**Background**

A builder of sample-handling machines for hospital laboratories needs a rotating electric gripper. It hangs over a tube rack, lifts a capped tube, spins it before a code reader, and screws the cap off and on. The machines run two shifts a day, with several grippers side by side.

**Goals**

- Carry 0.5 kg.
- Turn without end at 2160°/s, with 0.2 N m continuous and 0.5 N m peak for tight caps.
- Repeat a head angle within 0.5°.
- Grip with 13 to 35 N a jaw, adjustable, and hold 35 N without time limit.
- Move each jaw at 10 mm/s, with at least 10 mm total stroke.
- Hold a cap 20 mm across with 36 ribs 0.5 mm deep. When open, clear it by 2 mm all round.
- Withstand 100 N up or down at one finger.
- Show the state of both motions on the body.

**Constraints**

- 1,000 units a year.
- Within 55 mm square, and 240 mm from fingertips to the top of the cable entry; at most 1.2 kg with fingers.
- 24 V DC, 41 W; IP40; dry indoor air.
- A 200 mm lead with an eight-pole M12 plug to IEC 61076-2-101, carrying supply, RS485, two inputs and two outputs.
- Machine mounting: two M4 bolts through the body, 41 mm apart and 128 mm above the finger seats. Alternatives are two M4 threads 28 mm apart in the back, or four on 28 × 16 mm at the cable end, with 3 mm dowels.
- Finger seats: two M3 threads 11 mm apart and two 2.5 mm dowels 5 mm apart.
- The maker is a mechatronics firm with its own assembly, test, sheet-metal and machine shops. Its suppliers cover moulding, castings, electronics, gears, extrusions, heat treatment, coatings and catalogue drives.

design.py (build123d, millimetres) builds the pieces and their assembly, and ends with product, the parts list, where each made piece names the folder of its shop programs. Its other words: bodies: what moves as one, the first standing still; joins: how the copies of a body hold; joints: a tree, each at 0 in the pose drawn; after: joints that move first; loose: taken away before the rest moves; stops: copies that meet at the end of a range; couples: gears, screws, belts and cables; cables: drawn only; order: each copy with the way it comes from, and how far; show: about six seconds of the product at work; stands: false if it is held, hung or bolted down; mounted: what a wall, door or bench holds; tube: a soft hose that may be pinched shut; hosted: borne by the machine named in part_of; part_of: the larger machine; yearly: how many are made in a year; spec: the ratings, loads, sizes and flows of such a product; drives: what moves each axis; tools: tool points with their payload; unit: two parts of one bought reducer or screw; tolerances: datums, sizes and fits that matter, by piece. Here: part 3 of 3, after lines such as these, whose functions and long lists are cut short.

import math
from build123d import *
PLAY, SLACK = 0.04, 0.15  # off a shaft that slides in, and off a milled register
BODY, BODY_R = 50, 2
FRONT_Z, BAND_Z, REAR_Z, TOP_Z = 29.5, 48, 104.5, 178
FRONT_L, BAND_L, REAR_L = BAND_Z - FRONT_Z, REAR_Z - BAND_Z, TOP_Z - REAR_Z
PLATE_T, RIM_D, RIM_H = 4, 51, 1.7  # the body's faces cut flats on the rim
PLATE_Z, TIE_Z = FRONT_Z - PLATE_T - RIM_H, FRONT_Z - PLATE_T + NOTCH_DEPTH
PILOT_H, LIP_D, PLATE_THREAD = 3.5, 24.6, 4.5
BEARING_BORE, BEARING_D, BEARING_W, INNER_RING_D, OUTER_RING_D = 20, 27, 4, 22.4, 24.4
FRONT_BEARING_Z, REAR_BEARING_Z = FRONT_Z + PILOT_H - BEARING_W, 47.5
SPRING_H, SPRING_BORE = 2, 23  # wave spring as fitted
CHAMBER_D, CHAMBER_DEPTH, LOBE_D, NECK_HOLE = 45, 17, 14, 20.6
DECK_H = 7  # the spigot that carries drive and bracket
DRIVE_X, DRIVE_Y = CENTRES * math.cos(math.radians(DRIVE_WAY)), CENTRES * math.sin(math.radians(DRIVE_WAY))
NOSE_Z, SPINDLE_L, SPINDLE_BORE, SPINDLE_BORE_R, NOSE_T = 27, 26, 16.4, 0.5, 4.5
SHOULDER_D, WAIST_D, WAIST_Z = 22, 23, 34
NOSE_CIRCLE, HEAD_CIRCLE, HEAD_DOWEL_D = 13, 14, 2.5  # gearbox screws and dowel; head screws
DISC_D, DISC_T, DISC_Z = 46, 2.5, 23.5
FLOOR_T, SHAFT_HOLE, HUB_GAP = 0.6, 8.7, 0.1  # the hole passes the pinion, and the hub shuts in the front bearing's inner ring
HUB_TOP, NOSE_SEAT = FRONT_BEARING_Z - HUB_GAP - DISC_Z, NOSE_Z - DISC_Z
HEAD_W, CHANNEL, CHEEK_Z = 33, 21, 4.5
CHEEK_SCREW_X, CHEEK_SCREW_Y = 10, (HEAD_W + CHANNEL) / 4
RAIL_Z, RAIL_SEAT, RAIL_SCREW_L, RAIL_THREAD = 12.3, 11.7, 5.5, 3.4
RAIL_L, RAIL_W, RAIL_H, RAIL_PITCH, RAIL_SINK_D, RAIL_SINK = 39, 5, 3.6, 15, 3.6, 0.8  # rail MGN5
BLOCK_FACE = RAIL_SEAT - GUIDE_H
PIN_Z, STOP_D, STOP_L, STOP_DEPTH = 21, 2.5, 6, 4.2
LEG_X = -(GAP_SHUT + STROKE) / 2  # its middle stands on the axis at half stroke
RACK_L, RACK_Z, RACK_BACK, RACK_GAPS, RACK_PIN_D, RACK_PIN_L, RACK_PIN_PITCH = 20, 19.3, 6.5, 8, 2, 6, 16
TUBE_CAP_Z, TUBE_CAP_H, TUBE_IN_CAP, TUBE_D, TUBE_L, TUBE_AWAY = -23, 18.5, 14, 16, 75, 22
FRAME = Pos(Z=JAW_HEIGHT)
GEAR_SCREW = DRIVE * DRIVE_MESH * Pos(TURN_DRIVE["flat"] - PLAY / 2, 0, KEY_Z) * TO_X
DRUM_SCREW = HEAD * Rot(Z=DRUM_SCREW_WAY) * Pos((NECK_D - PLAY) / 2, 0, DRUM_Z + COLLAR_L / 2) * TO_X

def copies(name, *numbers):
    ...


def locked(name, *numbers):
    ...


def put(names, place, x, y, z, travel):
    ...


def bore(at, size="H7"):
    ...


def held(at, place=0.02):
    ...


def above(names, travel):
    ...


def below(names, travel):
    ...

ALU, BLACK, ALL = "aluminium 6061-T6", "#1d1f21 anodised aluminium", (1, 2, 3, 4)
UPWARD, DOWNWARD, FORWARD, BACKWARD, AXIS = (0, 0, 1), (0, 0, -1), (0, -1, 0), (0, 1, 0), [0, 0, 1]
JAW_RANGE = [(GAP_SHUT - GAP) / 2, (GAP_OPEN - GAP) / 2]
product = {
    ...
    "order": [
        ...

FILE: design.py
        {"group": "front housing", "steps": [
            {"put": ["Front housing-1"]},
            below(["Wave spring-1"], 30),
            below(["Bearing inner ring-2", "Bearing outer ring-2"], 30),  # grease keeps it and its spring in the seat until the spindle comes
            above(["Rotation gearbox-1", "Rotation gearbox output-1", "Rotation motor stator-1", "Rotation motor rotor-1"], 20),
            below(locked("Drive screw", 1, 2), 30),
            below(["Driving gear-1"], 25),
            put(locked("Gear screw"), GEAR_SCREW, 0, 0, 1, 15),
            below(["Home sensor-1"], 20),
            below(locked("Sensor screw", 1, 2), 25),
            above(copies("Bracket dowel", 1, 2), 10),
            above(["Brush bracket-1"], 10),
            below(locked("Bracket screw", 1, 2), 40)]},
        above(["@front housing"], 95),
        below(locked("Plate screw", *ALL), 12),  # they shut the wave spring, so that the brushes are set where they will work
        above(copies("Magnet cup", 1, 2), 15),
        above(copies("Encoder magnet", 1, 2), 15),
        above(["Slip ring rotor-1", "Slip ring brushes-1"], 30),
        put(locked("Drum screw"), DRUM_SCREW, 0, 0, 1, 25),
        put(locked("Brush screw", 1, 2), FRAME, 1, 0, 0, 15),
        above(copies("Encoder board", 1, 2), 10),
        above(locked("Encoder screw", *ALL), 10),
        above(["Lead guard-1"], 10),
        above(locked("Guard screw", 1, 2), 10),
        {"group": "lamp board", "steps": [{"put": ["Lamp board-1"]}, put(["Lamp board connector-1", "Home connector-1"], FRAME, 1, 0, 0, 5)]},
        put(["@lamp board"], FRAME, 1, 0, 0, 15),
        put(locked("Lamp board screw", 1, 2), FRAME, 1, 0, 0, 15),
        put(["Lead clamp-1"], FRAME, 0, -1, 0, 15),
        put(locked("Clamp screw"), FRAME, 0, -1, 0, 15),
        {"group": "motor housing", "steps": [{"put": ["Motor housing-1"]}, put(copies("Lamp window", 1, 2), FRAME, -1, 0, 0, 5)]},
        above(["@motor housing"], 80),
        above(["Rear housing-1"], 25),  # the five leads stand up through its port
        below(locked("Tie screw", *ALL), 100),
        above(["Thermal pad-1"], 50),
        {"group": "power board", "steps": [
            {"put": ["Power board-1"]},
            above(["Supply connector-1", "Rotation phase connector-1", "Grip phase connector-1", "Stacking header-1"], 5)]},
        above(["@power board"], 45),  # then the two phase leads are plugged in
        above(locked("Standoff", *ALL), 50),
        {"group": "control board", "steps": [
            {"put": ["Control board-1"]},
            above(["Host connector-1", "Rotation signal connector-1", "Grip signal connector-1", "Lamp connector-1"], 5),
            below(["Stacking socket-1"], 5)]},
        above(["@control board"], 30),  # then the signal leads, and the lead's two plugs
        above(locked("Board screw", *ALL), 30),
        {"group": "rear cap", "steps": [{"put": ["Rear cap-1"]}, above(["Cable gland-1"], 10)]},
        above(["@rear cap"], 15),  # it slides down the lead, and the gland is tightened last
        above(locked("Cap screw", *ALL), 12),
        below(["Lead plug-1"], 10),  # it is moulded on its lead, which goes through the gland before its inner plugs are crimped on
        below(copies("Finger", 1, 2), 10),
        below(locked("Finger screw", *ALL), 30),
        put(copies("Mounting bolt", 1, 2), FRAME, 0, -1, 0, 60),
        {"group": "tube", "steps": [{"put": ["Sample tube-1"]}, above(["Tube cap-1"], 20)]},
        below(["@tube"], 25),
    ],
    "show": [
        {"light": True, "seconds": 0.3},
        {"move": {"rotation": 720}, "seconds": 1.6},
        {"move": {"grip": JAW_RANGE[1]}, "seconds": 0.6},
        {"move": {"tube": TUBE_AWAY}, "seconds": 0.6},
        {"move": {"grip": JAW_RANGE[0]}, "seconds": 0.6},
        {"move": {"grip": JAW_RANGE[1]}, "seconds": 0.6},
        {"move": {"tube": 0}, "seconds": 0.6},
        {"move": {"grip": 0}, "seconds": 0.6},
        {"move": {"rotation": 0}, "seconds": 1.4},
    ],
    "stands": False,
    "mounted": ["Rear housing-1", "Mounting bolt-1", "Mounting bolt-2", "Lead plug-1"],
    "part_of": "sample handling machine",
    "spec": {"grams": 1045, "volts": 24, "watts": 41, "ip": 40,
             "loads": [*[{"on": "Finger-1", "newtons": 100, "way": along} for along in (DOWNWARD, UPWARD)],
                       *[{"joint": jaw, "newtons": 35} for jaw in ("grip", "far jaw")], {"joint": "rotation", "newton_metres": 0.5}]},
    "tolerances": {
        # The seats' floors and the spindle's shoulders set the wave spring's room.
        "Front housing": {"general": "ISO 2768-mK", "datums": [[BODY / 2 - 1, 0, 0], [CHAMBER_D / 2, 0, PILOT_H / 2]],
                          "features": [bore((BEARING_D / 2, 0, REAR_BEARING_Z + BEARING_W / 2 - FRONT_Z)), bore((DRIVE_X, DRIVE_Y, FRONT_L + DECK_H - 1)),
                                       held((LIP_D / 2, 0, REAR_BEARING_Z + BEARING_W + SPRING_H - FRONT_Z), 0.05)]},
        "Front plate": {"general": "ISO 2768-mK", "datums": [[BODY / 2 - 1, 0, RIM_H + PLATE_T], [(CHAMBER_D - PLAY) / 2, 0, RIM_H + PLATE_T + PILOT_H / 2]],
                        "features": [bore((BEARING_D / 2, 0, FRONT_BEARING_Z + BEARING_W / 2 - PLATE_Z), "H6"), held(((LIP_D + BEARING_D) / 4, 0, FRONT_BEARING_Z - PLATE_Z), 0.05)]},
        "Spindle": {"general": "ISO 2768-mK", "datums": [[0, (BEARING_BORE + SHOULDER_D) / 4, FRONT_BEARING_Z + BEARING_W - NOSE_Z], [0, BEARING_BORE / 2, FRONT_BEARING_Z + BEARING_W / 2 - NOSE_Z]],
                    "features": [held((0, (BEARING_BORE + SHOULDER_D) / 4, REAR_BEARING_Z - NOSE_Z), 0.05)]},
        # Land, rail's seat and rack's seat set the racks' depth of mesh.
        "Head disc": {"general": "ISO 2768-mK", "datums": [[HEAD_CIRCLE / 2, 0, NOSE_SEAT], [(BEARING_BORE + PLAY) / 2, 0, NOSE_SEAT + 1]],
                      "features": [held((0, s * CHANNEL / 2, -FLOOR_T / 2)) for s in (-1, 1)]},
        "Head cheek": {"general": "ISO 2768-mK", "datums": [[0, -CHEEK_SCREW_Y, 0], [CHEEK_SCREW_X, -CHANNEL / 2, -FLOOR_T]],
                       "features": [held((RAIL_PITCH / 2, -RAIL_SEAT, RAIL_Z - DISC_Z))]},
        "Jaw": {"general": "ISO 2768-mK", "datums": [[LEG_X, -BLOCK_FACE, RAIL_Z]], "features": [held((LEG_X + RACK_PIN_PITCH / 2 + RACK_PIN_D, -RACK_BACK, PIN_Z))]},
    },
}
